Hand-over note after the visit to a university robotics team

The team plays in the adult-size class of a robot soccer league. It needs a soccer-playing humanoid robot, and a parking stand that holds it upright when its power is off. The robot must walk on carpet, turn, sidestep, kick the ball and hold it for a throw-in. We would build five a year.

What they need:
- Standing height 1,300 to 1,600 mm, by the league's rules.
- Robot and stand together no more than 30 kg. One person lifts the robot by a handle at the top, which must bear 250 N.
- Parked with its arms down, it fits a floor bay 600 mm wide and 450 mm deep.
- 0.4 hours of play on one charge, at 300 W on average from a 14.8 V supply. The battery is changed from behind with the body covers on.
- A landing of 750 N anywhere from heel to toe must not break the leg.
- It holds a 0.45 kg ball at arm's length for a moment.
- It sees a ball on the floor half a metre ahead of its toes, and looks fully to either side.
- A stop control on its back cuts the power to every joint while the computer stays on. Nothing moves again until someone restarts it. The control takes a 200 N slap and doesn't stand proud, because the robot will fall.
- One person frees the robot from its stand without tools.
- Indoor use, dry.

Our side: we are a small machine shop that builds robots to order. No piece may need its own mould or die, and our deburring tumbler takes nothing longer than 300 mm.

**Design reasoning**

**What standing on one leg costs**

The hardest steady load is standing on one leg, and its bent knee sets the robot's size. I use bought serial-bus servos in three sizes. On 14.8 V they hold 14, 4.8 and 1.8 N m without end, and stall at 28, 9.7 and 3.5 N m.

With 290 mm links leaning 11 degrees, the lever is 290 × sin 11° = 55 mm. A 25 kg robot then asks 245 N × 55 mm = 13.5 N m of a knee servo, just inside 14. Those 4 % rest on an estimated mass and on ratings scaled from 16.8 V, so the servo's heat has to be tested; if it runs too hot, the knees must stand straighter. At the 1,600 mm height limit the same proportions give 330 mm links and 15.4 N m. A 30 kg robot would ask 16.3 N m. So I stay near 1,400 mm and 25 kg. The knee stands 395 mm, the hip 754 mm and the shoulder 1,115 mm above the floor.

**Keeping the sole level**

A serial leg has pitch drives at hip, knee and ankle. With the weight 100 mm ahead of the ankle, its ankle servo holds 245 N × 0.1 m = 24.5 N m, far above 14. I make thigh and shank parallelograms instead, with 75 mm short sides. The links take that moment as push and pull, and the hip pitch servo holds only what weighs ahead of the hip. The sole stays parallel to the hip block. Both link drives sit in the knee, and the ankle keeps only a roll servo. The price is a foot that can't pitch on its own.

Each leg has six drives: hip yaw, roll and pitch, thigh, shank and ankle roll. All but yaw are large servos.

**Links that survive a heel landing**

The heel's edge lies 151 mm behind the ankle, so 189 mm from the front pivot. The pair of rear links takes 750 × 189 / 74 = 1.9 kN, or 960 N each. A plain 20 by 4 mm aluminium link, pinned at both ends, buckles near 900 N. Two cross ties therefore join each pair into a frame, which I estimate buckles at 1,650 N a link, still to be tested.

The pivots only rock, so they are ground 8 mm pins in flanged composite bushes. A link's bush sees up to 1.1 kN and bears 5. Plates and links are milled from 7075, which needs no tools of its own at this volume. The pins are turned from 42CrMo4, hardened and ground.

The sole plate is 6.35 mm thick with milled pockets. A landing on the toe's edge bends its first pocketed section with 750 N × 119 mm = 89 N m. That gives about 335 MPa, of some 500 that 7075 bears. This covers a single landing; how many it takes before it cracks has to be worked out, and the ribs widened if they are too few.

**Turning hips and shoulders**

A yaw servo that carried the leg on its own shaft would take the hip's whole bending moment. I put a hollow steel spindle in two 25 by 42 by 9 bearings, 33 mm apart, and drive it from a medium servo through equal spur gears. The roll servo can put 28 N m into the yoke at stall, so each bearing sees 28 / 0.033 = 850 N from it, of some 4.3 kN that it bears at rest. A toe landing can put 127 N m into the yoke, or 3.8 kN, until hip pitch has its clutch.

The gears have 32 teeth of module 1.5. At stall the tooth force is 9.7 N m / 24 mm = 404 N, about 93 MPa at the root. Each tooth is thinned by 0.1 mm, which leaves 0.2 mm of play, or half a degree of yaw. Shoulder pitch uses the same spindle, gears and bearings. Its 15 mm bore lets the arm's wires through.

**Arms, neck and the ball**

The hand ends 603 mm from the shoulder, and the ball's centre may lie 110 mm beyond. On one arm alone the ball asks 4.4 N × 0.713 m = 3.1 N m. An arm of about 1.6 kg, with its centre near half reach, adds 4.7. The shoulder's 7.8 N m lies above the 4.8 it holds without end and below its 9.7 stall, so the hold is brief.

Arm yaw and neck pan need less torque but carry bending. There a small servo turns a hub in two thin bearings, 14 mm apart. The head pans 90 degrees each way and tilts 70 down.

**A trunk that hangs from its handle**

Load-bearing covers would have to stay on during service. I use a metal frame: two milled pelvis plates, four corner posts, a laser-cut floor and sides, and a 4.76 mm deck. The steel handle screws to the deck. At 250 N its feet see about 153 MPa, of 355 that its steel bears. The deck's rear strip bends with 125 N × 64 mm = 8 N m. Beside the cable opening 18 mm of its width is left, so it sees at most 120 MPa, of some 190 that the sheet bears.

The covers are 2 mm printed nylon, since moulds are ruled out. The foot cover's toe holes are slotted, as a long print shrinks unevenly.

**Power that stays off**

0.4 hours at 300 W is 120 Wh. A 14.8 V, 10 Ah pack holds 148. It slides into a cradle behind a hatch with two screws, and the power board lies on the cradle's roof.

A contactor feeds the servos. Its coil runs through a latching stop button, and a relay holds the start. After a stop the servos stay dead until start is pressed, while the computer has its own supply. The switches sit on a channel sunk in the back, and the stop button ends 1.75 mm under the cover's face.

**Wires across moving joints**

Each leg has one braided loom. It loops behind the hip, runs down between the links and crosses the knee aslant, so that it twists as much as it bends. Every leg servo has its own supply pair. In the arms and neck, short leads run from servo to servo.

**Parking a robot that folds**

No joint has a brake, so the robot sinks when unpowered. A saddle under the pelvis carries it, on a post of 20 by 20 mm T-slot bar behind the heels. A broad base plate would lie under the feet. A T fits instead: its 20 mm toe bar runs through the 60 mm gap between the feet. A cone guides the pelvis down, and one hand knob holds it.

**Edges, assembly and service**

Pieces over 300 mm, such as links, sole plates and the longer stand bars, don't fit the tumbler. A chamfer mill breaks their edges.

Each bush or bearing is pressed into its piece before the pin or shaft goes in. The pelvis is built with its spindles and gears, then the trunk with its electronics, sides and deck. Each leg is built on the bench from the knee outward, with its loom and covers, and hung from its yoke's web with six screws. Arms and head follow, then the trunk's looms and the remaining covers. An arm's lead unplugs at the power board, and its plug passes the spindle.

**Check against the brief**

- Height: met, 1,407 mm as it stands and about 1,418 with straight legs.
- Mass: met on the estimate, 26 kg with the stand as modelled, which is 1.4 kg of it. That leaves 4 kg for the clutches, resistor and wider stand; to be weighed. The robot alone must stay within the 25 kg that its knees are sized for. That leaves only some 0.4 kg for the clutches and resistor, and what they weigh beyond it must be saved elsewhere.
- Handle, 250 N: met by calculation.
- Floor bay: met, 508 by 371 mm, and 560 by 395 with the wider stand.
- Play time: to be tested. It takes 120 of the pack's 148 Wh, or 81 %, which leaves little for an aged pack; one that no longer gives 120 must be replaced.
- Battery change: met, from behind with two screws.
- Landing: not met at hip pitch, else to be tested. Links, bushes and sole plate hold by calculation. The ankle servo's bearings lie within its 56 mm case, so the front one sees at least 750 × 197 / 56 = 2.6 kN. The servo's maker must confirm that load, or the foot needs bearings of its own. Knees and hip pitch are driven back, by 750 N × 55 mm = 41 N m as the robot stands, more in a deeper crouch, and up to 750 N × 169 mm = 127 N m against 28 at stall, and their gears must survive that. At 4.5 times stall the hip's can't be counted on, so hip pitch needs a slipping clutch set just above 28 N m, with an angle sensor behind it, as the servo's own loses the joint in a slip. The knees need the same if their gears strip in the test. How clutch and sensor fit between the horn and the hip plate has to be worked out; they cost width and mass.
- Ball at arm's length: the torque suffices for moments only; the blunt hands' grip is to be tested.
- Sight: met. The camera's axis meets the floor about 0.38 m ahead of the toes.
- Stop control: the circuit and the sunk position meet the brief. The panel sees 44 MPa under 200 N; the button itself is to be tested.
- Release without tools: met, by one knob.
- No moulds or dies, and the tumbler's limit: met.
- Walking on carpet, turning, sidestepping and kicking: to be tested.
- Indoor use, dry: met; its vents and sockets are open, which a dry room allows.

The weakest joint is hip roll. On one leg I estimate 20 N m with the trunk leaning over the foot and 26 to 28 upright, against 14 without end. The robot therefore takes short steps and stands on one leg only for moments. Upright it reaches the 28 of stall, so the trunk must lean at every step and kick. Whether the servo's heat allows that for 0.4 hours has to be worked out; if not, hip roll needs a stronger servo or a reduction. The controller limits ankle roll to 10 degrees when the shank leans more than 5 back or 40 forward, as the covers would meet beyond that. A stop lets the robot fold, so someone must hold it. The joints should sink slowly instead, which isn't met yet: as the contactor opens, a braking resistor must come across the servos' supply. Its ohms and watts, and the contact that keeps it off while the servos run, have to be worked out; how slowly the joints then sink is to be tested. The stand is light too: about 20 N sideways at the shoulder tips it, so the parked robot isn't left alone, and a steady stand is a need not met yet. It needs 560 mm cross bars behind the heels and ahead of the toes, with closed tubes to join them and as the post, since slotted bars would twist; the robot is then lifted out over the front bar. That gives at most 255 N × 280 / 1,115 = 64 N sideways, as the post still bends, but only some 40 N backward. With the front bar 7 mm ahead of the toes, though, a foot strikes it at 4 degrees of hip yaw. The present cross bar lies 6 mm behind the heels, and a heel strikes it at 4 degrees too. How the feet keep clear of the frame within the bay, or how the joints are kept dead until the robot is out, has to be worked out; a tilt of 10 degrees every way is then to be tested.

The model that follows has no hip clutches, braking resistor or wider stand yet, and all three hold up its release.

design.py (build123d, millimetres) builds the pieces and their assembly, and ends with product, the parts list, where each made piece names the folder of its shop programs. Its other words: bodies: what moves as one, the first standing still; joins: how the copies of a body hold; joints: a tree, each at 0 in the pose drawn; loops: pins that close a linkage; couples: gears, screws, belts and cables; order: each copy with the way it comes from, and how far; show: about six seconds of the product at work; yearly: how many are made in a year; spec: the ratings, loads, sizes and flows of such a product; drives: what moves each axis; tools: tool points with their payload; balances: it walks, flies, swims or balances; harnesses: wires and cables with their ends, holds and runs, cut to length. Part 1 of 4:

FILE: design.py
"""Adult-size soccer humanoid with 22 servo joints and parallel-link legs, parked on its stand."""
import functools
import math
from collections import defaultdict, namedtuple
from contextlib import contextmanager

from build123d import *


# Skeleton: x forward, y to the robot's left, z up
HIP_Y = 95
ANKLE_Z = 55
ANKLE_RISE = 30  # roll axis to the shank's lower pivots
LINK = 290
SHORT_SIDE = 75  # of the parallelograms
KNEE_GAP = 50
HIP_DROP = 50  # hip axes to the thigh's upper pivots
CROUCH = 11  # lean of thigh and shank as the robot stands
KNEE_X = SHORT_SIDE / 2 + LINK * math.sin(math.radians(CROUCH))
LINK_RISE = LINK * math.cos(math.radians(CROUCH))
KNEE_Z = ANKLE_Z + ANKLE_RISE + LINK_RISE + KNEE_GAP / 2
HIP_Z = KNEE_Z + KNEE_GAP / 2 + LINK_RISE + HIP_DROP
TRUNK_X = -11
SHOULDER_Z = 1115
ARM_Y = 218
ELBOW_AHEAD, ELBOW_DROP = 43, 265
TILT_AHEAD, TILT_Z = 16, 1280
GAZE = 4  # the head looks up by this much

# Covers. An outline is a list of corners (u, v, radius), counter-clockwise
WALL = 2
FOOT_X, FOOT_OUT = 9, 20  # middle of the foot, ahead of and outside the ankle
FOOT_ROWS = [(2, 326, 170, 12), (23, 322, 166, 12), (31, 310, 154, 10), (34, 296, 140, 8)]  # z, length, width, corner
THIGH_HALF, SHANK_HALF, KNEE_HALF, LEG_CORNER = 56, 51, 46, 8
THIGH_FRONT = 31
THIGH_SIDE = [(THIGH_FRONT + 1, 30, 0), (THIGH_FRONT + 1, 284, 0), (12, 305, 10), (-84, 322, 14), (-84, 38, 8), (10, 22, 10), (22, 22, 4)]
SHANK_FRONT = [(-20, 28.5), (-320, 53)]  # along the link, ahead of it
SHANK_SIDE = [(60, -28, 0), (26, -28, 0), (20, -22, 3), (10, -22, 10), (-80, -42, 8), (-78, -150, 200), (-88, -255, 8), (-73, -270, 8), (-55, -316, 10), (38, -298, 10), (40, -268, 3), (60, -268, 0)]
KNEE_BACK, KNEE_HIGH = -89, 88
KNEE_ROWS = [(20, 2 * KNEE_HALF, KNEE_HIGH, 4), (28, 90, 80, 12), (35, 76, 64, 18), (40, 50, 40, 16)]  # x, width, height, corner
TRUNK_HALF = 130
TRUNK_ROWS = [(930, -122, 64, 86, TRUNK_HALF), (945, -130, 72, 96, TRUNK_HALF), (1060, -130, 78, 108, TRUNK_HALF), (1135, -130, 74, 100, TRUNK_HALF),
              (1160, -120, 69, 86, TRUNK_HALF), (1175, -109, 67, 80, TRUNK_HALF), (1182, -101, 64, 75, 129), (1186, -92, 59, 68, 125)]  # z, back, front at the side, front in the middle, half width
TRUNK_CORNER, BREAST_HALF = 12, 45
PECTORAL = {120: [(56, 1110, 3), (85, 1118, 5), (79, 1158, 20), (56, 1178, 3)], 50: [(56, 1078, 3), (118, 1092, 5), (103, 1160, 20), (56, 1183, 3)]}  # side views at two values of y
KEEL_ROWS = [(940, 36, 14, 103), (966, 48, 20, 117), (1088, 80, 40, 122), (1150, 62, 30, 109), (1170, 48, 22, 90)]  # z, half width at the root and on the face, x of the face
KEEL_ROOT = 74
ARM_DEEP, ARM_HALF, ARM_TOP, ARM_END = 92, 35, 55, -221
SHOULDER_R, ARM_EDGE = 32, 7
FOREARM_HALF = 36
FOREARM_SIDE = [(-84, 29, 0), (-84, 22, 6), (-73, 4, 20), (-73, -212, 0), (-3, -212, 0), (-3, -30, 8), (30, -28, 27), (30, 29, 27)]  # from the elbow axis
HAND_SIDE = [(-72, -214, 4), (-83, -230, 10), (-81, -288, 20), (-62, -338, 8), (6, -336, 8), (15, -296, 20), (11, -214, 10)]
RIM_Z = 61  # the helmet's seam above the tilt axis
HELMET_UPPER = [(0, -126, 90, 89), (22, -121, 74, 85), (43, -113, 54, 78), (53, -102, 42, 69), (60, -80, 28, 52), (63, -55, 10, 28)]  # above the seam: z, back, front, half width
HELMET_NAPE = [(-122, -92, 50, 60, 6), (-112, -100, 60, 68, 7), (-106, -112, 63, 75, 14), (-96, -116, 68, 79, 13)]  # the last size steps the back in
HELMET_LOWER = [(-95, -116, 68, 79), (-86, -119, 72, 83), (-78, -122, 86, 86), (-30, -131, 90, 94), (0, -132, 96, 95)]
NAPE_EDGE = [(-110, -49, 0), (-110, -66, 0), (-10, -66, 0)]  # side view of what is trimmed off the lower edge
CREST = [(-22, 95, 3), (70, 32, 3), (110, 32, 5), (117, 68, 20), (105, 92, 8), (66, 106, 20), (42, 125, 14), (-22, 126, 3)]  # side view of the ridge and camera pod
CREST_HALF = 27
POD_RIBS, POD_RIB = [((50, 102), (100, 86)), ((54, 93), (100, 78))], 1.5  # along the sides of the camera pod: their ends, and their height

TOE_NOTCH_X, HEEL_SCREW_X, FOOT_SCREW_Y, NOTCH_FLOOR = 140, -140, 70, 3.5
FOOT_HOLE, TOE_SLOT = 3.6, 0.4  # ISO 273 coarse for M3; the toe's holes are slotted this far each way, as a long print shrinks unevenly
ANKLE_OPENING = (104, 90)
REAR_COVER_BACK, REAR_COVER_HALF, REAR_COVER_FROM, THIGH_REAR_TO, SHANK_REAR_TO = 16, 43, 26, 262, 196
SHOULDER_CAP, SHOULDER_SEAM, ARM_SPLIT = (62, 7), 38, 16  # the cap's diameter and height
DRUM_D, DRUM_FROM, DRUM_TO, DRUM_SCREW = 86, -23, 4, 27
COLLAR = (-34, 38, 24, 16)  # back, front, half width, corner
COLLAR_FROM, COLLAR_TO = 1188, 1232
GUARD_FRONT, GUARD_NOSE, GUARD_HALF, GUARD_BLOCK = 66, 80, 147, 48
FACE_HALF = 28.5  # the gap between the helmet's cheeks
HANDLE_X, HANDLE_HALF, HANDLE_BAR, HANDLE_FOOT, HANDLE_REACH, HANDLE_ANGLE = -80, 60, 14, 34, 31, 35
GRIP_FRONT, GRIP_HALF, GRIP_FLOOR = -75, 43, 1156  # the well in the back cover leaves fingers 30 round the handle's bar
SIDE_VENT = [(55, 982, 3), (55, 1005, 3)]

# Stock, screws and fits
SHEET, THICK, HEAVY, SOLE_T = 1.9, 3.04, 4.76, 6.35
BEND_R, STEEL_BEND_R, HANDLE_R = 4, 6, 9
CLINCH_HOLE, INSERT = 4.2, (4, 6)  # self-clinching nuts and standoffs M3; heat-set insert M3
CLEAR = {2: 2.4, 3: 3.4, 4: 4.5, 5: 5.5}
CLOSE = {2: 2.1, 3: 3.1, 4: 4.1}  # where screws also locate a servo
PITCH = {2: 0.4, 3: 0.5, 4: 0.7, 5: 0.8}
COUNTERSINK = 11.2  # ISO 10642 M5
PILOT = 2.3  # for ST2.9 screws in nylon
PRESS, SLIP, LEAD_IN = 0.012, 0.01, 0.3

# Servos, about their output axis z, with the case toward -x; their sizes, holes and sockets are estimates
Servo = namedtuple("Servo", "back half_w half_h horn_d horn_z circle count screw face_x face_y flank_x flank_z deep")
LARGE = Servo(59, 23, 28, 38, 36, 30, 8, 4, (-26, -52), 16, (0, -38), 19, 8)
MEDIUM = Servo(46, 16, 22, 26, 29, 19, 4, 3, (-18, -40), 11, (-8, -32), 12, 7)
SMALL = Servo(30.5, 10.5, 17, 19, 22, 12, 4, 2, (-19, -27), 7, (), 0, 6)
HORN_PILOT, HORN_PILOT_H, HORN_RECESS, HORN_GAP = 16, 2.5, 8, 0.5
VH, XH = (16.2, 8.9, 7), (12.7, 6.1, 5)  # sockets for JST VH and XH plugs of four pins
END_SOCKET_Y, FLANK_SOCKET_X, TWIN_SOCKET_Y, BACK_SOCKET_X = -12, -44, 8, (-15, -24)

# Ball bearings: bore, outside, width, inner ring's outside
Bearing = namedtuple("Bearing", "bore d width shoulder")
B6905, B6803, B685, B684 = Bearing(25, 42, 9, 30), Bearing(17, 26, 5, 19.9), Bearing(5, 11, 5, 6.9), Bearing(4, 9, 4, 5.6)

# The legs' pivots only rock, in flanged composite bushes that bear 5 kN; a landing of 750 N on heel or toe asks 1.1 kN
BUSH_BORE, BUSH_D, BUSH_BODY, BUSH_FLANGE, BUSH_WALL = 8, 10, 4.5, 15, 1
JOURNAL, PIN_SEAT, END_PLAY = 7.985, 7.97, 0.1  # a pin is f7 in its bushes, and tight in the reamed holes of its plates
PIN_WASHER = (12, 4.3, 1)  # ISO 7093 M4

# Legs
PLATE = 4
LINK_HALF, FOLLOWER_HALF, HORN_BOSS = 12, 10, 20
DRIVEN_TIES, FOLLOWER_TIES, COVER_SCREWS = (115, 215), (105, 185), (100, 230)
TIE_D, PIN_D, SPACER_D = 11.1, 11.1, 9.5  # bars of 7/16 and 3/8 inch, as drawn
BUSH_IN, BUSH_OUT = LARGE.horn_z - BUSH_WALL - END_PLAY, LARGE.horn_z + BUSH_BODY + END_PLAY  # the faces that a link's bush runs between
RING_H = BUSH_IN - LARGE.half_h - PLATE
HUB_H = BUSH_OUT + RING_H - LARGE.horn_z
HIP_PIN_END = BUSH_OUT + RING_H + PLATE
PIVOTS = [-SHORT_SIDE / 2, SHORT_SIDE / 2]
KNEE_COVER_SCREWS = [(-39, 0), (-70, 0)]
KNEE_TIE_XS, KNEE_TIE_Z = (-71, -62), 10
PAD, SOLE_FLOOR, SOLE = 2, 1.6, (320, 164, 9)
UPRIGHT, UPRIGHT_SCREW_Y = 9, 30
YOKE_RISE, WEB, WEB_HALF, YOKE_ARM, YOKE_FRONT = 90, 9, 20, 5, 47
ROLL_X = -LARGE.half_w - 1 - LARGE.half_h
YOKE_BACK = ROLL_X - LARGE.horn_z
WEB_SCREWS, WEB_THREAD = (-14, 0, 14), 13
BLOCK_X, BLOCK_T, BLOCK_HALF, BLOCK_SCREW = 35, 8, 11, 6

# Geared spindle of hip yaw and shoulder pitch, along z from the outer bearing's face
MODULE, TEETH, BACKLASH = 1.5, 32, 0.1
CENTRES = MODULE * TEETH
GEAR_Z, GEAR_W, GEAR_HUB = 20, 8, 33
SEAT_H, SEAT_D, LIP_D, CHEEK, GEAR_ROOM = 11, 49, 38, 5, 20
INNER_Z = SEAT_H + GEAR_ROOM
SPINDLE_FLANGE, SPINDLE_FACE, SPINDLE_CIRCLE, SPINDLE_BORE, SPINDLE_PILOT, SPINDLE_END = 47, -7, 38, 15, 20, 54
KEY, KEY_LONG, KEY_Z, KEY_DEEP = 5, 12, 21, 3  # DIN 6885 A
KEYWAY = B6905.bore / 2 + 2.3
LOCKNUT = (38, 10.5, 1.5)  # GUK 25: diameter, height, pitch
SHIM = (35, 25.06, 0.5)  # DIN 988; picked at assembly, so that the inner rings stand as far apart as the outer ones
GEAR_TOP = INNER_Z + SEAT_H - B6905.width - SHIM[2]
DOWEL, DOWEL_SEAT, DOWEL_LONG = 6, 5.98, GEAR_ROOM + 2 * CHEEK  # two keep the bearings of a pair of plates in line; tight in the outer plate, H7 in the inner

# Pelvis and trunk
PELVIS_Z = HIP_Z + YOKE_RISE + WEB - SPINDLE_FACE
PELVIS_TOP = PELVIS_Z + INNER_Z + CHEEK
PELVIS_HALF, POCKET_FLOOR = 133, 1.6
PELVIS_BOLTS = [(x, y) for x in (-34, 34) for y in (-122, 0, 122)]
PELVIS_DOWELS = [(-34, y) for y in (-105, 105)]
SHROUD, SHROUD_WELL = (41, 129), 17  # half sizes outside, and between its cross walls
GUARD_SCREWS = [(54, -24), (54, 24), (-20, -122), (-20, 122)]
FLANGE_D, FLANGE_RIM, FLANGE_RECESS, FLANGE_CIRCLE, FLANGE_SCREWS, FLANGE_Y = 120, 8, 89, 105, 12, 136
SHOULDER_BOLT_CIRCLE, SHOULDER_BOLT_ANGLES, SHOULDER_DOWEL_ANGLES = 68, (65, 180, 295), (45, 315)
POST, POST_PITCH, WAIST = 12.7, 126, 48
POST_Y = FLANGE_Y - SEAT_H - SHEET - POST / 2
POST_XS = (TRUNK_X - POST_PITCH / 2, TRUNK_X + POST_PITCH / 2)
FLOOR_Z = PELVIS_TOP + WAIST
POST_Z, DECK_TOP, POST_THREADS = FLOOR_Z + SHEET, 1181, (12, 9)
DECK_Z = DECK_TOP - HEAVY
SIDE_SCREW_ZS, CROSS_SCREW_ZS = (985, 1040, 1158), (972, 1075, 1120)
SHELL_SCREW_XS, SHELL_SCREW_Y = (-45, 23), 104
SKIRT_SCREWS = [(x, s * y) for x, y in ((-116, 100), (76, 16)) for s in (-1, 1)]
TRAY_X = POST_XS[1] - POST / 2
STANDOFF, BOARD = 10, 1.6
MOTION_BOARD, MOTION_Z, BOARD_EDGE = (84, 60), 1060, 5
COMPUTER, COMPUTER_Z, VESA = (115, 101, 27), 1060, 75
BATTERY, BATTERY_X, PACK_LEAD, PULL_TAB = (96, 145, 33), -72, (-28, 14), (4, 30, 24)
PACK_PLAY, PACK_SWELL, CRADLE_WALL, BOARD_BOSS = 2, 4.5, 3, 8  # room beside and above the pack
ROOF = WALL + BATTERY[2] + PACK_SWELL
POWER_BOARD, POWER_X, POWER_Z = (150, 100), -73, POST_Z + ROOF + CRADLE_WALL + BOARD_BOSS  # it lies on the cradle, just behind the hatch
BACK_X, HATCH, HATCH_SCREWS = TRUNK_ROWS[1][1], (-104, 104, 947, 1056, 6), [(-81, 35), (81, 35)]
FOAM, FOAM_Y, ROOF_FOAM = (40, 24, 12), 48, (70, 20, 6)  # squeezed by a third behind the pack, and by a quarter above it
CONTACTOR, CONTACTOR_AT, CONTACTOR_EARS = (32, 30, 34), (-48, 103), 22
CONTACTOR_TABS = [(-9, 9.5, 1.2), (9, 6.3, 0.8)]  # of contact and coil: x, width, thickness
PANEL_OFF, STOP_Y, START_Y, SWITCH_Y = 19, 24, -14, -38  # the mushroom ends just under the back cover's face
PANEL_X, PANEL_Z = POST_XS[0] - POST / 2 - PANEL_OFF, sum(CROSS_SCREW_ZS[1:]) / 2
PANEL_HALF, PANEL_FLANGE, PANEL_R, SWITCH_WELL = 31, 16, 2, (55, 24, 10)  # the well's half sizes and corner
NECK_CABLE_X = -58

# Electrics
PACK_VOLTS, BOARD_HOLE = 14.8, 3.2
CONTACTOR_PADS, MAIN_FUSES = (-64, -14), [(32, y) for y in (-34, -43)]  # on the power board
LEG_LOOM, ARM_LOOM, NECK_LOOM, CLIP_NECK, CLIP_TAB, GUIDE_H = 8, 4, 6, 6, 2, 7
KNEE_CLIP_TURN = 35  # the loom crosses the knee aslant, so that it twists as much as it bends
NECK_TIE_TURN = 55  # the head's loom winds up round the neck, and its tie points along that way
GUIDE_SCREWS = [(16, -6), (16, 6)]
AMPS = {LARGE: 4, MEDIUM: 1.5, SMALL: 0.6}  # at the torque that a servo holds without end; twice as much at stall
ARM_AMPS, NECK_AMPS = 2 * AMPS[MEDIUM] + AMPS[SMALL], 2 * AMPS[SMALL]
BUSES, PITCH_OUTLETS = {"RL": "J4", "LL": "J5", "RA": "J6", "LA": "J7", "NK": "J8"}, {"RA": "J2", "LA": "J13"}  # their sockets on the power board
LEG_FEEDS = {"hip yaw": (1, MEDIUM), "hip roll": (2, LARGE), "hip pitch": (3, LARGE), "thigh": (5, LARGE), "shank": (6, LARGE), "ankle roll": (7, LARGE)}  # plus pin in a leg's Mini-Fit plug
LEG_BUS_PIN, LEG_ROW = 4, 7  # the second row holds each servo's minus and the bus's B wire
feed_net = lambda bus, joint: f"{bus} {joint}".upper().replace(" ", "_")
bus_nets = lambda bus, feed="plus": [feed_net(bus, feed), "GND", f"{bus}_A", f"{bus}_B"]
LINK_NETS = ["LOGIC+", "GND", "ENABLE", "SENSE"] + [net for bus in BUSES for net in bus_nets(bus)[2:]]

# Arms and neck
YOKE_HALF, YOKE_ROOT, YOKE_REACH = 13, 20, ARM_Y - FLANGE_Y + SPINDLE_FACE
HOUSING_H, HOUSING_LIP, HOUSING_BACK, HOUSING_THREAD, HOUSING_GRIP = 24, 24, 36, 5.9, 21
HOUSING_SCREWS = [(-15, 5), (-15, 19), (-32, 12)]
YAW_FOOT = SMALL.horn_z - SMALL.half_h  # the horn's face, on which the hub and the first bearing stand
PAN_SCREWS = [(x, y) for x in (-28, 16) for y in (-17, 17)]
YAW_HUB_D, YAW_HUB_Z, YAW_HUB_FLOOR, YAW_HUB_CIRCLE, YAW_SHOULDER = 34, HOUSING_H + 6.5, HOUSING_H + 2.2, 27, 20
WRIST_Z = ARM_END - 2  # top of the bright elbow plate
ARM_COVER_SCREWS, ARM_COVER_GRIP = [(0, -112), (0, -152)], 4.5
ARM_TIE_Z, LEAD_SLOT = -58, 14
ELBOW_SHIM = 0.61  # the bracket is bent this much wider than its servo; the shim is cut from the sheet that fills the gap
FOREARM_SPACERS, FOREARM_COVER_SCREWS = [(-38, -52), (-38, -150)], [(-64, 3), (-38, -186)]
HAND_SCREWS = [(-62, -236), (-6, -236), (-62, -274), (-4, -272), (-32, -302), (-2, -304)]
NECK_Z = DECK_Z - HOUSING_H + YAW_HUB_Z
SMALL_IDLER = (20, 15, 22.5)  # diameter, screw circle, outer face
JAW_SCREWS = [(-112, -14), (-112, 14), (44, -57), (44, 57)]
CROWN_SCREW_XS, CROWN_SCREW_Z, CROWN_SCREW_Y = (-62, 8), 7, 87.2
CAMERA, CAMERA_X, CAMERA_SCREW, LENS_D = (28, 34, 20), 78, 10, 14

# Parking stand of 20 x 20 T-slot section
BAR, BAR_CORE, BAR_THREAD, SLOT, SLOT_LIP = 20, 4.2, 17, 6, 1.8
STAND_X, CROSS_BAR, TOE_BAR, STAND_TOP = -170, 350, 335, 590
SLIDER_FROM, SLIDER_TO, KNOB_Z, GUIDE_Z = 335, 830, 395, 570
REST_Z, REST_ARM = 782, 195
GUSSET_POST, GUSSET_BAR, BRACE_POST, BRACE_BAR = (30, 56), 45, 43, 35
SADDLE = PELVIS_Z + SEAT_H - CHEEK - HEAVY - REST_Z - BAR / 2
SADDLE_XS, SADDLE_KNOB_X, KNOB_STUDS = (-52, -15), 20, {"Clamp knob": 35, "Saddle knob": 10}
INDEX_PITCH, INDEX_HOLES = 20, 3  # the clamp knob's stud goes on through the slider's core, so the height can't slip
CONE_SEAT, CONE_TIP, CONE_H, CONE_GRIP = 28, 9, 20, 5

LOW = (Align.CENTER, Align.CENTER, Align.MIN)
HIGH = (Align.CENTER, Align.CENTER, Align.MAX)
SIDES = (-1, 1)  # right, left


def outline(corners, plane=Plane.XY):
    """A face from corners (u, v, radius)."""
    edges, ends = [], []
    for before, (u, v, r), after in zip(corners[-1:] + corners[:-1], corners, corners[1:] + corners[:1]):
        here = Vector(u, v)
        a, b = (Vector(*before[:2]) - here).normalized(), (Vector(*after[:2]) - here).normalized()
        half = math.acos(max(-1, a.dot(b))) / 2
        start, end = here + a * (r / math.tan(half)), here + b * (r / math.tan(half))
        ends.append((start, end))
        if r:
            edges.append(Edge.make_three_point_arc(start, here + (a + b).normalized() * (r / math.sin(half) - r), end))
    edges += [Edge.make_line(p[1], q[0]) for p, q in zip(ends, ends[1:] + ends[:1]) if (p[1] - q[0]).length > 1e-6]
    face = Face(Wire(edges))
    return (face if face.normal_at().Z > 0 else -face).moved(plane.location)


def lobes(circles, plane=Plane.XY):
    """A face whose edge runs like a belt round circles (u, v, radius), counter-clockwise; a negative radius is a hollow."""
    normals = []
    for (u, v, r), (p, q, s) in zip(circles, circles[1:] + circles[:1]):
        normals.append(math.atan2(q - v, p - u) - math.acos((r - s) / math.hypot(p - u, q - v)))
    rim = lambda c, angle: Vector(c[0] + c[2] * math.cos(angle), c[1] + c[2] * math.sin(angle))
    edges = []
    for k, circle in enumerate(circles):
        a, b = normals[k - 1], normals[k]
        turn = (b - a) % math.tau if circle[2] > 0 else -((a - b) % math.tau)
        edges += [Edge.make_three_point_arc(rim(circle, a), rim(circle, a + turn / 2), rim(circle, b)), Edge.make_line(rim(circle, b), rim(circles[(k + 1) % len(circles)], b))]
    face = Face(Wire(edges))
    return (face if face.normal_at().Z > 0 else -face).moved(plane.location)


def inset(corners, by):
    """The corners of an outline with every side moved inward."""
    moved = []
    for before, (u, v, r), after in zip(corners[-1:] + corners[:-1], corners, corners[1:] + corners[:1]):
        a, b = Vector(u - before[0], v - before[1]).normalized(), Vector(after[0] - u, after[1] - v).normalized()
        shift = Vector(-a.Y - b.Y, a.X + b.X) * (by / (1 + a.dot(b)))
        moved.append((u + shift.X, v + shift.Y, r and max(r - math.copysign(by, a.cross(b).Z), 0.8)))
    return moved


def oblong(u0, u1, v0, v1, r=0):
    return [(u0, v0, r), (u1, v0, r), (u1, v1, r), (u0, v1, r)]


def both_sides(corners):
    """An outline from its half at negative v."""
    return corners + [(u, -v, r) for u, v, r in reversed(corners)]


def grid(us, vs):
    return [(u, v) for u in us for v in vs]


def ring(diameter, count, start=0, centre=(0, 0)):
    return [(centre[0] + diameter / 2 * math.cos(a), centre[1] + diameter / 2 * math.sin(a)) for a in (math.radians(start + 360 * k / count) for k in range(count))]


def level(z):
    return Plane.XY.offset(z)


def flank(y):
    """The plane of a side view (u = x, v = z) at y; it faces -y."""
    return Plane.XZ.offset(-y)


def turned(profile):
    """The half section of a turned piece, from (diameter, z)."""
    return outline([(d / 2, z, 0) for d, z in profile], Plane.XZ)


def discs(spots, diameter, plane=Plane.XY):
    return [Face(Wire.make_circle(diameter / 2)).moved(plane.location * Pos(u, v)) for u, v in spots]


def thinned(rows, wall, signs):
    """Rows (height, size, size, ...) of a loft with each size moved in by a wall measured square to the slope."""
    near = [(rows[max(k - 1, 0)], rows[min(k + 1, len(rows) - 1)]) for k in range(len(rows))]
    return [(row[0], *(row[i] + sign * wall * math.hypot(1, (b[i] - a[i]) / sign / (b[0] - a[0])) for i, sign in enumerate(signs, 1)), *row[len(signs) + 1:]) for row, (a, b) in zip(rows, near)]


# The skin: outer bodies, or with a wall the rooms inside them

@functools.cache
def foot_skin(wall=0):
    with BuildPart() as skin:
        loft([outline(oblong(-long / 2, long / 2, -wide / 2, wide / 2, r - wall), level(z)) for z, long, wide, r in thinned(FOOT_ROWS, wall, (-2, -2))], ruled=True)
        if wall:
            split(bisect_by=level(FOOT_ROWS[-1][0] - wall), keep=Keep.BOTTOM)
    return skin.part


@functools.cache
def knee_skin(wall=0):
    with BuildPart() as skin:
        rows = thinned(KNEE_ROWS, wall, (-2, -2))
        rows[0] = (rows[0][0], 2 * (KNEE_HALF - wall), KNEE_HIGH - 2 * wall, rows[0][3])
        sections = [outline(oblong(-wide / 2, wide / 2, -high / 2, high / 2, r - wall), Plane.YZ.offset(x)) for x, wide, high, r in rows]
        loft(sections)
        extrude(sections[0], rows[0][0] - KNEE_BACK + wall, dir=(-1, 0, 0))
        if wall:
            split(bisect_by=Plane.YZ.offset(KNEE_ROWS[-1][0] - wall), keep=Keep.BOTTOM)
    return skin.part


@functools.cache
def trunk_skin(wall=0):
    with BuildPart() as skin:
        r = TRUNK_CORNER - wall
        sections = [outline(both_sides([(back, -half, r), (front, -half, r), (nose, -BREAST_HALF, 60)]), level(z)) for z, back, front, nose, half in thinned(TRUNK_ROWS, wall, (1, -1, -1, -1))]
        loft(sections[:4], ruled=True)
        loft(sections[3:6])  # the shoulders
        loft(sections[5:], ruled=True)
        loft([outline(inset(PECTORAL[abs(y)], wall * 1.1), flank(y - math.copysign(wall, y) * (abs(y) == max(PECTORAL)))) for y in sorted(s * y for y in PECTORAL for s in SIDES)], ruled=True)
        keel = thinned(KEEL_ROWS, wall, (-1, -1, -1))
        keel[0], keel[-1] = (keel[0][0] + wall, *keel[0][1:]), (keel[-1][0] - wall, *keel[-1][1:])
        loft([outline(both_sides([(KEEL_ROOT - wall, -root, 0), (x, -face, 8 - wall)]), level(z)) for z, root, face, x in keel], ruled=True)
        extrude(outline(oblong(BACK_X - 30, GRIP_FRONT + wall, GRIP_FLOOR - wall, COLLAR_TO, 12 + wall), Plane.XZ), GRIP_HALF + wall, both=True, mode=Mode.SUBTRACT)
        if wall:
            split(bisect_by=level(TRUNK_ROWS[-1][0] - wall), keep=Keep.BOTTOM)
    return skin.part


@functools.cache
def arm_skin(wall=0):
    """The right upper arm about its roll axis: -y is outside."""
    with BuildPart() as skin:
        section = [(-ARM_HALF, ARM_END - 20, 0), (ARM_HALF, ARM_END - 20, 0), (ARM_HALF, ARM_TOP, SHOULDER_R), (-ARM_HALF, ARM_TOP, SHOULDER_R)]
        extrude(outline(inset(section, wall), Plane.YZ), ARM_DEEP / 2 - wall, both=True)
        fillet([e for end in (0, -1) for e in skin.faces().sort_by(Axis.X)[end].edges() if e.center().Z > ARM_END], ARM_EDGE - wall)
        split(bisect_by=level(ARM_END - wall), keep=Keep.TOP)
    return skin.part


@functools.cache
def forearm_skin(wall=0):
    """The half at -y, about the elbow axis."""
    with BuildPart() as skin:
        steps = [(wall, 0), (wall, FOREARM_HALF - 5), (wall + 1.2, FOREARM_HALF - 2 - wall * 0.6), (wall * 0.5 + 4.5, FOREARM_HALF - wall)]
        loft([outline(inset(FOREARM_SIDE, by), flank(-y)) for by, y in steps], ruled=True)
    return skin.part


def helmet_section(z, back, front, half, step=0):
    """Flat sides, a round back and a brow that narrows to the face."""
    long = front - back
    return outline(both_sides([(back + step, -0.5 * half, 0.45 * half), (back + step + 0.17 * long, -half, 0.5 * half), (front - 0.27 * long, -half, 0.4 * half), (front, -0.42 * half, 0.3 * half)]), level(RIM_Z + z))


@functools.cache
def crown_skin(wall=0):
    with BuildPart() as skin:
        rows = thinned(HELMET_UPPER, wall, (1, -1, -1))
        loft([helmet_section(*row) for row in rows[:3]])
        loft([helmet_section(*row) for row in (rows[2:-1] if wall else rows[2:])])
        half = CREST_HALF - wall
        loft([outline(inset(CREST, wall + by), flank(y)) for by, y in ((6, -half), (0, 7 - CREST_HALF), (0, CREST_HALF - 7), (6, half))], ruled=True)
    return skin.part


@functools.cache
def jaw_skin(wall=0):
    with BuildPart() as skin:
        rows = thinned(HELMET_NAPE, wall, (1, -1, -1)) + thinned(HELMET_LOWER, wall, (1, -1, -1))
        ledge = (HELMET_NAPE[-1][0], HELMET_LOWER[0][0])
        sections = [helmet_section(z + wall * (z in ledge), *sizes) for z, *sizes in rows]
        loft(sections[:-2], ruled=True)  # the steps of the chin and the nape
        loft(sections[-3:])
    return skin.part


# Features that many pieces share

def holes(spots, diameter, plane=Plane.XY, depth=None):
    """Holes along the plane's normal: through all, or to a depth under the plane."""
    extrude(discs(spots, diameter, plane), -depth if depth else 400, both=not depth, mode=Mode.SUBTRACT)


def through(*faces):
    extrude(list(faces), 400, both=True, mode=Mode.SUBTRACT)


def lead_in(piece, diameter, z, size=LEAD_IN):
    chamfer([e for e in piece.edges().filter_by(GeomType.CIRCLE) if abs(2 * e.radius - diameter) < 1e-3 and abs(e.arc_center.Z - z) < 1e-3], size)


def slot(u0, u1, v, width):
    return lobes([(u0, v, width / 2), (u1, v, width / 2)])


def screw_wells(spots, outer, inner, grip):
    """Bosses from a cover's side wall at y = outer in to y = inner, for sunk M3 screws that clamp the grip."""
    way = math.copysign(1, outer)
    extrude(discs(spots, 10, flank(inner)), abs(outer - inner) - WALL / 2, dir=(0, way, 0))
    extrude(discs(spots, 6.5, flank(inner + way * grip)), 40, dir=(0, way, 0), mode=Mode.SUBTRACT)
    extrude(discs(spots, CLEAR[3], flank(inner)), 40, dir=(0, way, 0), mode=Mode.SUBTRACT)


def bend(x, v0, v1, t=THICK, r=BEND_R, angle=90):
    """The bend from a web on z = 0 up to a leg whose inner face would lie at x."""
    way = math.copysign(1, x)
    revolve(outline(oblong(v0, v1, 0, t), Plane.YZ.offset(x - way * r)), Axis((x - way * r, 0, t + r), (0, -way, 0)), angle)


def horn_holes(servo, count=4):
    return ring(servo.circle, count, 45)


def face_holes(servo):
    return grid(servo.face_x, (-servo.face_y, servo.face_y))


def flank_holes(servo):
    return grid(servo.flank_x, (-servo.flank_z, servo.flank_z))


def board_holes(size, v=0):
    return grid([s * (size[0] / 2 - BOARD_EDGE) for s in (SIDES if size[0] < 100 else (-1, 0, 1))], [v + s * (size[1] / 2 - BOARD_EDGE) for s in SIDES])


def spacer(diameter, bore, length, depth=None):
    """A turned spacer, drilled through or tapped to a depth at both ends."""
    with BuildPart() as piece:
        Cylinder(diameter / 2, length, align=LOW)
        chamfer(piece.edges().filter_by(GeomType.CIRCLE), LEAD_IN)
        for z in ((depth, length) if depth else (0,)):
            holes([(0, 0)], bore, level(z), depth)
    return piece.part


SPINDLE_SCREWS = ring(SPINDLE_CIRCLE, 4, 45)
SHOULDER_BOLTS = [ring(SHOULDER_BOLT_CIRCLE, 1, angle)[0] for angle in SHOULDER_BOLT_ANGLES]
SHOULDER_DOWELS = [ring(SHOULDER_BOLT_CIRCLE, 1, angle)[0] for angle in SHOULDER_DOWEL_ANGLES]
FLANGE_BOLTS = ring(FLANGE_CIRCLE, FLANGE_SCREWS, 15)
YAW_HUB_SCREWS = ring(YAW_HUB_CIRCLE, 4, 45)
POSTS = grid(POST_XS, (-POST_Y, POST_Y))


# Bought parts

def servo_case(servo):
    with BuildPart() as case:
        section = oblong(-servo.back, servo.half_w, -servo.half_w, servo.half_w, 3)
        section[1:3] = [(u, v, 0.6 * servo.half_w) for u, v, _ in section[1:3]]
        extrude(outline(section), servo.half_h, both=True)
        if servo is LARGE:
            holes([(0, 0)], servo.horn_d / 3 + 0.06)
        else:
            holes([(0, 0)], servo.horn_d / 3 + 0.06, level(servo.half_h), servo.half_h)
            idler = B685 if servo is MEDIUM else B684
            extrude(discs([(0, 0)], idler.shoulder, level(-servo.half_h)), -HORN_GAP)
            extrude(discs([(0, 0)], idler.bore + 0.002, level(-servo.half_h)), -HORN_GAP - idler.width)  # k5
        for z in (servo.half_h, servo.deep - servo.half_h)[:1 if servo is SMALL else 2]:
            holes(face_holes(servo), servo.screw, level(z), servo.deep)
        for y in (-servo.half_w, servo.half_w - servo.deep) if servo.flank_x else ():
            holes(flank_holes(servo), servo.screw, flank(y), servo.deep)
        if servo is SMALL:
            with Locations(*[(x, 0, -servo.half_h) for x in BACK_SOCKET_X]):
                Box(XH[1], XH[0], 2 * XH[2], mode=Mode.SUBTRACT)
        else:
            with Locations(*[(-servo.back, y, 0) for y in ((END_SOCKET_Y,) if servo is LARGE else (-TWIN_SOCKET_Y, TWIN_SOCKET_Y))]):
                Box(2 * VH[2], VH[1], VH[0], mode=Mode.SUBTRACT)
        if servo is LARGE:
            with Locations((FLANK_SOCKET_X, servo.half_w, 0)):
                Box(VH[1], 2 * VH[2], VH[0], mode=Mode.SUBTRACT)
    return case.part


def servo_output(servo, twin=False):
    with BuildPart() as output:
        shaft, under = servo.horn_d / 3, servo.half_h + HORN_GAP
        foot = -servo.half_h if servo is LARGE and not twin else 0
        revolve(turned([(0, foot), (shaft, foot), (shaft, under), (servo.horn_d, under), (servo.horn_d, servo.horn_z), (0, servo.horn_z)]), Axis.Z)
        if servo is LARGE:
            extrude(discs([(0, 0)], HORN_PILOT - 0.04, level(servo.horn_z)), HORN_PILOT_H)
            lead_in(output, HORN_PILOT - 0.04, servo.horn_z + HORN_PILOT_H)
        elif servo is MEDIUM:
            holes([(0, 0)], HORN_RECESS, level(servo.horn_z), 2)
        holes(horn_holes(servo, servo.count), servo.screw)
        if twin:
            mirror(about=Plane.XY)
    return output.part


def tapped(size, start, end):
    return {"male": False, "d": size, "pitch": PITCH[size], "from": list(start), "to": list(end)}


def case_threads(servo):
    faces = [tapped(servo.screw, (x, y, s * servo.half_h), (x, y, s * (servo.half_h - servo.deep))) for x, y in face_holes(servo) for s in SIDES[servo is SMALL:]]
    return faces + [tapped(servo.screw, (x, s * servo.half_w, z), (x, s * (servo.half_w - servo.deep), z)) for x, z in flank_holes(servo) for s in SIDES]


def horn_threads(servo, ends=(1,)):
    return [tapped(servo.screw, (x, y, s * servo.horn_z), (x, y, s * (servo.half_h + HORN_GAP))) for x, y in horn_holes(servo, servo.count) for s in ends]


def inner_ring(bearing):
    with BuildPart() as piece:
        Cylinder(bearing.shoulder / 2, bearing.width, align=LOW)
        holes([(0, 0)], bearing.bore)
    return piece.part


def outer_ring(bearing):
    with BuildPart() as piece:
        Cylinder(bearing.d / 2, bearing.width, align=LOW)
        lead_in(piece, bearing.d, 0)
        holes([(0, 0)], bearing.shoulder + 0.1)
        for z in (0.2, bearing.width):  # the shields lie under the faces
            holes([(0, 0)], bearing.d - (bearing.shoulder - bearing.bore), level(z), 0.2)
    return piece.part


def make_link_bush():
    """Its flange seats on z = 0."""
    with BuildPart() as bush:
        revolve(turned([(BUSH_BORE, -BUSH_BODY), (BUSH_D, -BUSH_BODY), (BUSH_D, 0), (BUSH_FLANGE, 0), (BUSH_FLANGE, BUSH_WALL), (BUSH_BORE, BUSH_WALL)]), Axis.Z)
        lead_in(bush, BUSH_D, -BUSH_BODY)
        lead_in(bush, BUSH_BORE, BUSH_WALL, BUSH_WALL / 2)
    return bush.part


def washer(diameter, bore, thick):
    with BuildPart() as piece:
        Cylinder(diameter / 2, thick, align=LOW)
        holes([(0, 0)], bore)
    return piece.part


def make_dowel():
    with BuildPart() as dowel:
        Cylinder((DOWEL + PRESS) / 2, DOWEL_LONG, align=LOW)  # ISO 8734, m6
        chamfer(dowel.edges().filter_by(GeomType.CIRCLE), LEAD_IN)
    return dowel.part


def screw(standard):
    """A screw by its name; the head bears on z = 0."""
    kind, size = standard.split()
    d, length = map(float, size.lstrip("M").split("x"))
    with BuildPart() as piece:
        shank = [(0, -length), (0.76 * d, -length), (d, 0.12 * d - length)]
        if kind == "ISO7380":
            top, key = 0.55 * d, {3: 2, 4: 2.5, 5: 3}[d]
            head = [(d, 0), (1.9 * d, 0), (1.9 * d, 0.15 * top), (1.72 * d, 0.4 * top), (0.8 * d, top)]
        elif kind == "ISO4762":
            top, key, across = d, {2: 1.5, 3: 2.5, 4: 3, 5: 4}[d], {2: 3.8, 3: 5.5, 4: 7, 5: 8.5}[d]
            head = [(d, 0), (across, 0), (across, 0.9 * top), (0.9 * across, top)]
        elif kind == "ISO10642":
            top, key = 0, 0.6 * d
            head = [(d, -0.62 * d), (2.24 * d, 0)]
        else:
            top, key = 2.4, 0
            shank, head = [(0, -length), (0.2 * d, -length), (d, 0.8 * d - length)], [(d, 0), (5.5, 0), (5.5, 1.4), (3.6, top)]
        revolve(turned(shank + head + [(0, top)]), Axis.Z)
        with BuildSketch(level(top)):
            if key:
                RegularPolygon(key / 2, 6, major_radius=False)
            else:
                Rectangle(2.8, 0.7)
                Rectangle(0.7, 2.8)
        extrude(amount=-0.4 * d, mode=Mode.SUBTRACT)
    return piece.part


def hex_nut(size):
    flats, high = {3: (5.5, 2.4), 5: (8, 4.7)}[size]  # ISO 4032
    with BuildPart() as nut:
        with BuildSketch():
            RegularPolygon(flats / 2, 6, major_radius=False)
            Circle(size / 2, mode=Mode.SUBTRACT)
        extrude(amount=high)
    return nut.part


def make_nylon_insert_nut():
    with BuildPart() as nut:
        add(hex_nut(5))
        revolve(turned([(5, 4.7), (7.5, 4.7), (6.4, 6.2), (5, 6.2)]), Axis.Z)  # ISO 7040 M5
    return nut.part


def make_clinch_nut():
    with BuildPart() as nut:
        revolve(turned([(3, -0.9), (CLINCH_HOLE, -0.9), (CLINCH_HOLE, 0), (6.3, 0), (6.3, 1.5), (3, 1.5)]), Axis.Z)
    return nut.part


def make_threaded_insert():
    with BuildPart() as insert:
        Cylinder(INSERT[0] / 2, INSERT[1], align=HIGH)
        holes([(0, 0)], 3)
    return insert.part


def make_locknut():
    across, high, _ = LOCKNUT
    with BuildPart() as nut:
        revolve(turned([(B6905.bore, 0), (33, 0), (across, 1.2), (across, 7), (33, 7), (32, high), (B6905.bore, high)]), Axis.Z)
        with PolarLocations(across / 2, 4):
            Box(4, 5, 30, mode=Mode.SUBTRACT)
    return nut.part


def key_outline():
    return lobes([(0, KEY_Z + s * (KEY_LONG - KEY) / 2, KEY / 2) for s in SIDES], Plane.YZ.offset(B6905.bore / 2 - KEY_DEEP))


def make_key():
    with BuildPart() as key:
        extrude(key_outline(), KEY)
    return key.part


def make_standoff():
    with BuildPart() as standoff:
        Cylinder(CLINCH_HOLE / 2, STANDOFF, align=LOW)
        holes([(0, 0)], 3)
    return standoff.part


def make_battery():
    with BuildPart() as pack:
        Box(*BATTERY, align=LOW)
        fillet(pack.edges().filter_by(Axis.Y), 3)
        out, wide, high = PULL_TAB
        x = -BATTERY[0] / 2
        extrude(outline([(x, 5, 0), (x, 6, 0), (x - out + 1, 6, 1), (x - out + 1, 5 + high, 0), (x - out, 5 + high, 0), (x - out, 5, 2)], Plane.XZ), wide / 2, both=True)  # its pull tab, folded up
    return pack.part


def make_computer():
    with BuildPart() as computer:
        Box(*COMPUTER, align=LOW)
        fillet(computer.edges().filter_by(Axis.Z), 5)
        holes(grid(*[(-VESA / 2, VESA / 2)] * 2), 4, level(8), 8)  # VESA 75
        with Locations((0, 0, COMPUTER[2])), GridLocations(8, 0, 12, 1):  # cooling ribs
            Box(4, 200, 5, mode=Mode.SUBTRACT)
        with Locations(*[(s * 40, COMPUTER[1] / 2, 11) for s in SIDES]):  # USB-A
            Box(13, 24, 5.5, mode=Mode.SUBTRACT)
        holes([(-30, 11)], 6, Plane.YZ.offset(COMPUTER[0] / 2), 10)  # 5.5 x 2.1 barrel socket
    return computer.part


def make_contactor():
    with BuildPart() as contactor:
        Box(*CONTACTOR, align=LOW)
        fillet(contactor.edges().filter_by(Axis.Z), 2)
        extrude(slot(-CONTACTOR_EARS, CONTACTOR_EARS, 0, 10), 3)
        holes([(s * CONTACTOR_EARS, 0) for s in SIDES], CLEAR[3])
        for x, wide, thick in CONTACTOR_TABS:
            with Locations((x, 0, CONTACTOR[2])), GridLocations(0, 16, 1, 2):
                Box(wide, thick, 9, align=LOW)
    return contactor.part


def make_stop_button():
    with BuildPart() as button:
        revolve(turned([(0, -9.5), (16, -9.5), (16, 0), (20, 0), (20, 5), (13, 5), (13, 13), (30, 13), (30, 27), (0, 27)]), Axis.Z)
        fillet(button.edges().filter_by(GeomType.CIRCLE).sort_by(Axis.Z)[-1], 7)
    return button.part


def make_stop_nut():
    with BuildPart() as nut:
        extrude(discs([(0, 0)], 20, level(-SHEET)), -4)
        holes([(0, 0)], 16)
        holes(ring(20, 12), 2)
    return nut.part


def make_stop_contacts():
    with BuildPart() as contacts:
        extrude(outline(oblong(-10, 10, -10, 10, 2), level(-9.5)), -6)
        extrude(outline(oblong(-8.7, 8.7, -8.9, 8.9), level(-9.5)), -18.5)
        with Locations((0, 0, -28)), GridLocations(0, 13, 1, 2):
            Box(2.8, 0.5, 6, align=HIGH)
    return contacts.part


def make_start_button():
    with BuildPart() as button:
        revolve(turned([(0, -18), (10, -18), (10, -12), (12, -12), (12, 0), (14, 0), (14, 0.7), (12.4, 1.5), (9, 1.5), (9, 1.8), (0, 1.8)]), Axis.Z)
        with Locations((0, 0, -18)), GridLocations(5, 0, 2, 1):
            Box(0.5, 2.2, 5, align=HIGH)
    return button.part


def make_start_nut():
    with BuildPart() as nut:
        with BuildSketch(level(-SHEET)):
            RegularPolygon(7, 6, major_radius=False)
            Circle(6, mode=Mode.SUBTRACT)
        extrude(amount=-3)
    return nut.part


def make_main_switch():
    with BuildPart() as switch:
        Box(19, 12.7, 11, align=HIGH)
        Box(21, 15, 2, align=LOW)
        extrude(outline([(-8.3, 2, 0), (8.3, 2, 0), (8.3, 5.1, 0), (-8.3, 3.1, 0)], Plane.XZ), 5, both=True)
        with Locations((0, 0, -11)), GridLocations(7, 0, 2, 1):
            Box(0.8, 4.8, 6.1, align=HIGH)
    return switch.part


def make_camera():
    with BuildPart() as camera:
        Box(*CAMERA, align=LOW)
        fillet(camera.edges().filter_by(Axis.X), 3)
        extrude(discs([(0, CAMERA[2] / 2)], LENS_D, Plane.YZ), CAMERA[0])
        holes([(0, CAMERA[2] / 2)], LENS_D - 4, Plane.YZ.offset(CAMERA[0]), 1.5)
        holes([(0, s * CAMERA_SCREW) for s in SIDES], 3, level(6), 6)
    return camera.part


def star_knob(stud):
    with BuildPart() as knob:
        extrude(discs([(0, 0)], 25, level(8)), 8)
        holes(ring(28, 7), 7.5)
        Cylinder(6, 8, align=LOW)
        Cylinder(2.5, stud, align=HIGH)
    return knob.part


def make_clamp_knob():
    return star_knob(KNOB_STUDS["Clamp knob"])


def make_saddle_knob():
    return star_knob(KNOB_STUDS["Saddle knob"])


def cable_clip(bore, size):
    """A nylon P-clip about its screw; the loom runs along y."""
    with BuildPart() as clip:
        reach = CLIP_NECK + bore / 2
        middle = [(reach, bore / 2 + 1)]
        extrude(discs(middle, bore + 2, Plane.XZ), 4, both=True)
        extrude(outline([(-4, -4, 3), (reach, -4, 0), (reach, 4, 0), (-4, 4, 3)]), CLIP_TAB)
        holes(middle, bore, Plane.XZ)
        holes([(0, 0)], CLEAR[size])
    return clip.part


def make_leg_cable_clip():
    return cable_clip(LEG_LOOM, 4)


def make_arm_cable_clip():
    return cable_clip(ARM_LOOM, 3)


def make_slot_nut():
    with BuildPart() as nut:
        extrude(outline([(-5, 0, 0), (-5, -1, 0), (-3, -3.2, 0), (3, -3.2, 0), (5, -1, 0), (5, 0, 0)], Plane.YZ), 6, both=True)
        holes([(0, 0)], 5)
    return nut.part


# Legs

def make_driven_link():
    with BuildPart() as link:
        neck = LINK_HALF + 60
        extrude(lobes([(0, 0, HORN_BOSS), (46, -neck, -60), (LINK, 0, LINK_HALF), (46, neck, -60)]), PLATE)
        holes([(0, 0)], HORN_PILOT)
        holes([(LINK, 0)], BUSH_D)
        lead_in(link, HORN_PILOT, PLATE)
        lead_in(link, BUSH_D, PLATE, BUSH_WALL)
        holes(horn_holes(LARGE) + grid(DRIVEN_TIES, [0]), CLEAR[4])
        holes(grid(COVER_SCREWS, [0]), 3)
        through(slot(38, 85, 0, 11), slot(131, 199, 0, 13), slot(245, 266, 0, 13))
    return link.part


def make_follower_link():
    """With its ties it buckles at 1,650 N; a landing on the heel asks 960."""
    with BuildPart() as link:
        neck = FOLLOWER_HALF + 30
        extrude(lobes([(0, 0, LINK_HALF), (22, -neck, -30), (LINK - 22, -neck, -30), (LINK, 0, LINK_HALF), (LINK - 22, neck, -30), (22, neck, -30)]), PLATE)
        holes([(0, 0), (LINK, 0)], BUSH_D)
        lead_in(link, BUSH_D, PLATE, BUSH_WALL)
        holes(grid(FOLLOWER_TIES, [0]), CLEAR[4])
        through(slot(119, 171, 0, 9))  # for cable ties
    return link.part


def make_cross_tie():
    return spacer(TIE_D, 4, 2 * LARGE.horn_z, 11)


def make_rear_tie():
    with BuildPart() as tie:
        add(make_cross_tie())
        holes([(0, LARGE.horn_z)], 3, Plane.YZ)
    return tie.part


def pin(shoulder, end):
    with BuildPart() as piece:
        half = [(PIN_D, shoulder), (JOURNAL, shoulder), (JOURNAL, end - LEAD_IN), (JOURNAL - 2 * LEAD_IN, end), (0, end)]
        revolve(turned([(d, -z) for d, z in reversed(half)] + half), Axis.Z)
        for z in (end, 11 - end):
            holes([(0, 0)], 4, level(z), 11)
    return piece.part


def make_link_pin():
    return pin(LARGE.half_h, BUSH_OUT)


def make_hip_pin():
    return pin(BUSH_IN, HIP_PIN_END)


def make_spacer_ring():
    return washer(TIE_D, BUSH_BORE + 0.2, RING_H)


def make_hip_hub():
    with BuildPart() as hub:
        pilot, top = HORN_PILOT - 0.04, HUB_H + HORN_PILOT_H
        revolve(turned([(HORN_PILOT, 0), (LARGE.horn_d, 0), (LARGE.horn_d, HUB_H), (pilot, HUB_H), (pilot, top), (12, top), (12, 3), (HORN_PILOT, 3)]), Axis.Z)
        lead_in(hub, HORN_PILOT, 0)
        lead_in(hub, pilot, top)
        holes(horn_holes(LARGE), CLEAR[4])
    return hub.part


def make_knee_plate():
    axes = [s * KNEE_GAP / 2 for s in SIDES]
    with BuildPart() as plate:
        corner = KNEE_GAP / 2 + LARGE.face_y
        extrude(lobes(both_sides([(-SHORT_SIDE, axes[0], 10), (LARGE.face_x[1], -corner, 6), (0, axes[0], 24)])), PLATE)
        holes(grid([0], axes), LARGE.horn_d + 2)
        holes(grid([-SHORT_SIDE], axes), PIN_SEAT)
        lead_in(plate, PIN_SEAT, PLATE)
        holes([(x, z + y) for z in axes for x, y in face_holes(LARGE)], CLOSE[4])
        holes(grid(KNEE_TIE_XS, (-KNEE_TIE_Z, KNEE_TIE_Z)), CLEAR[4])  # for a cable tie
        holes(KNEE_COVER_SCREWS, 3)
        through(*[slot(-54, -34, z, 18) for z in axes])
    return plate.part


def make_ankle_cheek():
    screws = [(z, -x) for x, z in flank_holes(LARGE)]
    with BuildPart() as cheek:
        u, v = LARGE.flank_z, -LARGE.flank_x[1]
        extrude(lobes([(-u, 0, 7), (u, 0, 7), (PIVOTS[1], ANKLE_RISE, 10), (u, v, 7), (-u, v, 7), (PIVOTS[0], ANKLE_RISE, 10)]), PLATE)
        extrude([lobes([(s * u, 0, 5.5), (s * u, v, 5.5)]) for s in SIDES], PLATE + LARGE.half_h - LARGE.half_w)
        holes(grid(PIVOTS, [ANKLE_RISE]), PIN_SEAT)
        holes(screws, CLOSE[4])
        through(outline(oblong(-10, 10, 2, v - 2, 5)))
    return cheek.part

def make_hip_cheek():
    with BuildPart() as cheek:
        back, high, front = ROLL_X - LARGE.flank_z, -LARGE.flank_x[1], BLOCK_X + BLOCK_T / 2
        extrude(lobes([(back, 0, 7), (0, 0, 24), (front, -BLOCK_SCREW, 5), (front, BLOCK_SCREW, 5), (LARGE.face_y, -LARGE.face_x[1], 6), (back, 50, 7)]), PLATE)
        extrude([lobes([(ROLL_X + s * LARGE.flank_z, 0, 5.5), (ROLL_X + s * LARGE.flank_z, high, 5.5)]) for s in SIDES], PLATE + LARGE.half_h - LARGE.half_w)
        holes([(0, 0)], LARGE.horn_d + 2)
        holes([(y, -x) for x, y in face_holes(LARGE)] + [(ROLL_X + z, -x) for x, z in flank_holes(LARGE)] + [(front, s * BLOCK_SCREW) for s in SIDES], CLEAR[4])
        through(outline(oblong(ROLL_X - 11.5, ROLL_X + 11.5, 2, 51, 4)))  # the roll servo's plug passes here
    return cheek.part


def make_mirrored_hip_cheek():
    with BuildPart() as cheek:
        add(make_hip_cheek())
        mirror(about=Plane.YZ, mode=Mode.REPLACE)
    return cheek.part


def make_hip_plate():
    with BuildPart() as plate:
        extrude(lobes([(PIVOTS[0], -HIP_DROP, 10), (PIVOTS[1], -HIP_DROP, 10), (0, 0, HORN_BOSS)]), PLATE)
        holes([(0, 0)], HORN_PILOT)
        holes(grid(PIVOTS, [-HIP_DROP]), PIN_SEAT)
        lead_in(plate, HORN_PILOT, PLATE)
        lead_in(plate, PIN_SEAT, PLATE)
        holes(horn_holes(LARGE), CLEAR[4])
        through(outline([(-29, -51, 5), (29, -51, 5), (15, -22, 5), (-15, -22, 5)]))
    return plate.part


def make_idler_block():
    with BuildPart() as block:
        Box(2 * LARGE.half_h, 2 * BLOCK_HALF, BLOCK_T, align=LOW)
        holes([(0, 0)], PIN_SEAT)
        lead_in(block, PIN_SEAT, BLOCK_T)
        for x in (LARGE.half_h, 10 - LARGE.half_h):
            holes([(s * BLOCK_SCREW, BLOCK_T / 2) for s in SIDES], 4, Plane.YZ.offset(x), 10)
    return block.part


def make_idler_pin():
    with BuildPart() as piece:
        collar, end = YOKE_FRONT - BUSH_WALL - END_PLAY - BLOCK_X, YOKE_FRONT + YOKE_ARM + END_PLAY - BLOCK_X
        revolve(turned([(4, 0), (JOURNAL, 0), (JOURNAL, BLOCK_T), (PIN_D, BLOCK_T), (PIN_D, collar), (JOURNAL, collar), (JOURNAL, end), (4, end)]), Axis.Z)
        lead_in(piece, JOURNAL, 0)
        lead_in(piece, JOURNAL, end)
    return piece.part


def make_yoke_web():
    with BuildPart() as web:
        extrude(outline(oblong(YOKE_BACK, YOKE_FRONT, -WEB_HALF, WEB_HALF)), WEB)
        holes([(0, 0)], SPINDLE_PILOT)
        lead_in(web, SPINDLE_PILOT, WEB)
        holes(SPINDLE_SCREWS, CLEAR[4])
        for x in (YOKE_FRONT, YOKE_BACK + WEB_THREAD):
            holes(grid(WEB_SCREWS, [WEB / 2]), 5, Plane.YZ.offset(x), WEB_THREAD)
    return web.part


def yoke_arm(boss, bore, screws):
    with BuildPart() as arm:
        top = YOKE_RISE + WEB - 1
        extrude(lobes([(0, 0, boss), (WEB_HALF - 1, top, 3), (1 - WEB_HALF, top, 3)]), YOKE_ARM)
        holes([(0, 0)], bore)
        lead_in(arm, bore, YOKE_ARM, LEAD_IN if screws else BUSH_WALL)
        holes(grid(WEB_SCREWS, [YOKE_RISE + WEB / 2]), CLEAR[5])
        if screws:
            holes(screws, CLEAR[4])
            through(lobes([(0, 34, 9), (0, 73, 9)]))
    return arm.part


def make_yoke_rear_arm():
    return yoke_arm(HORN_BOSS + 1, HORN_PILOT, horn_holes(LARGE, 8))


def make_yoke_front_arm():
    return yoke_arm(14, BUSH_D, [])


def make_foot_upright():
    base = PAD + SOLE_T - ANKLE_Z
    with BuildPart() as upright:
        half = UPRIGHT_SCREW_Y + 7
        extrude(lobes([(2 - half, base + 2, 2), (half - 2, base + 2, 2), (half - 6, base + 17, 6), (0, 0, HORN_BOSS + 1), (6 - half, base + 17, 6)]), UPRIGHT)
        holes([(0, 0)], HORN_PILOT)
        lead_in(upright, HORN_PILOT, UPRIGHT)
        holes(horn_holes(LARGE), CLEAR[4])
        through(outline([(-23, base + 6, 5), (23, base + 6, 5), (18, -21, 5), (-18, -21, 5)]))
        holes([(s * UPRIGHT_SCREW_Y, UPRIGHT / 2) for s in SIDES], 5, flank(base), 13)
    return upright.part


SOLE_SCREW_X = LARGE.horn_z + UPRIGHT / 2
SOLE_SCREWS = [(e * SOLE_SCREW_X - FOOT_X, s * FOOT_OUT + k * UPRIGHT_SCREW_Y) for e in SIDES for s in SIDES for k in SIDES]
FOOT_SCREWS = grid((HEEL_SCREW_X, TOE_NOTCH_X), (-FOOT_SCREW_Y, FOOT_SCREW_Y))


def make_sole_plate():
    """Drilled for either foot."""
    with BuildPart() as sole:
        long, wide, corner = SOLE
        extrude(outline(oblong(-long / 2, long / 2, -wide / 2, wide / 2, corner)), SOLE_T)
        for u0, u1 in ((-133, -59), (-40, 22), (41, 84), (90, 133)):
            extrude([outline(oblong(u0, u1, v0, v1, 7), level(SOLE_FLOOR)) for v0, v1 in ((-75, -30), (-23, 23), (30, 75))], SOLE_T, mode=Mode.SUBTRACT)
        holes(FOOT_SCREWS, 3)
        with Locations(Plane.XY.rotated((180, 0, 0))), Locations(*SOLE_SCREWS):
            CounterSinkHole(CLEAR[5] / 2, COUNTERSINK / 2, counter_sink_angle=90)
    return sole.part


def make_sole_pad():
    with BuildPart() as pad:
        _, long, wide, corner = FOOT_ROWS[0]
        extrude(outline(oblong(-long / 2, long / 2, -wide / 2, wide / 2, corner)), PAD)
    return pad.part


@functools.cache
def make_right_foot_cover():
    seat = PAD + SOLE_T
    with BuildPart() as cover:
        add(foot_skin())
        add(foot_skin(WALL), mode=Mode.SUBTRACT)
        for s in SIDES:
            notch = oblong(TOE_NOTCH_X - 12, TOE_NOTCH_X + 12, *sorted((s * (FOOT_SCREW_Y - 9), s * 100)), 3)
            extrude(outline(inset(notch, -WALL), level(seat)), 40)
            extrude(discs([(HEEL_SCREW_X, s * FOOT_SCREW_Y)], 11, level(seat)), 40)
            extrude([outline(notch, level(seat + NOTCH_FLOOR)), *discs([(HEEL_SCREW_X, s * FOOT_SCREW_Y)], 7, level(seat + NOTCH_FLOOR))], 40, mode=Mode.SUBTRACT)
        add(foot_skin(), mode=Mode.INTERSECT)
        holes([(HEEL_SCREW_X, s * FOOT_SCREW_Y) for s in SIDES], FOOT_HOLE)
        through(*[slot(TOE_NOTCH_X - TOE_SLOT, TOE_NOTCH_X + TOE_SLOT, s * FOOT_SCREW_Y, FOOT_HOLE) for s in SIDES])
        long, wide = ANKLE_OPENING
        through(outline(oblong(-FOOT_X - long / 2, -FOOT_X + long / 2, FOOT_OUT - wide / 2, FOOT_OUT + wide / 2, 8)))
    return cover.part


def make_left_foot_cover():
    with BuildPart() as cover:
        add(make_right_foot_cover())
        mirror(about=Plane.XZ, mode=Mode.REPLACE)
    return cover.part


def make_thigh_cover():
    """About the knee's upper pivot, z along the link."""
    with BuildPart() as cover:
        section = oblong(-120, THIGH_FRONT, -THIGH_HALF, THIGH_HALF, LEG_CORNER)
        extrude(outline(section), 400)
        through(outline(inset(section, WALL)))
        extrude(outline(THIGH_SIDE, Plane.XZ), 100, both=True, mode=Mode.INTERSECT)
        for s in SIDES:
            screw_wells(grid([0], COVER_SCREWS), s * THIGH_HALF, s * (LARGE.horn_z + PLATE), 4)
    return cover.part


def make_shank_cover():
    """About the knee's lower pivot, -z along the link."""
    with BuildPart() as cover:
        sections = [(oblong(-120, x, -SHANK_HALF, SHANK_HALF, LEG_CORNER), level(z)) for z, x in SHANK_FRONT]
        loft([outline(corners, plane) for corners, plane in sections], ruled=True)
        loft([outline(inset(corners, WALL), plane) for corners, plane in sections], ruled=True, mode=Mode.SUBTRACT)
        extrude(outline(SHANK_SIDE, Plane.XZ), 100, both=True, mode=Mode.INTERSECT)
        for s in SIDES:
            screw_wells([(0, -z) for z in COVER_SCREWS], s * SHANK_HALF, s * (LARGE.horn_z + PLATE), 4)
    return cover.part


def rear_cover(end):
    """Behind a pair of follower links, z along them from the knee"""
    with BuildPart() as cover:
        section = oblong(-REAR_COVER_BACK, 20, -REAR_COVER_HALF, REAR_COVER_HALF, 5)
        extrude(outline(section, level(REAR_COVER_FROM)), end - REAR_COVER_FROM)
        through(outline(inset(section, WALL)))
        split(bisect_by=Plane.YZ.offset(-6), keep=Keep.BOTTOM)
        spots = grid([0], FOLLOWER_TIES)
        extrude(discs(spots, 9, Plane.YZ.offset(1 - REAR_COVER_BACK)), REAR_COVER_BACK - 5)
        extrude(discs(spots, TIE_D, Plane.XZ), 10, both=True, mode=Mode.SUBTRACT)
        holes(spots, CLEAR[3], Plane.YZ)
    return cover.part


def make_thigh_rear_cover():
    return rear_cover(THIGH_REAR_TO)
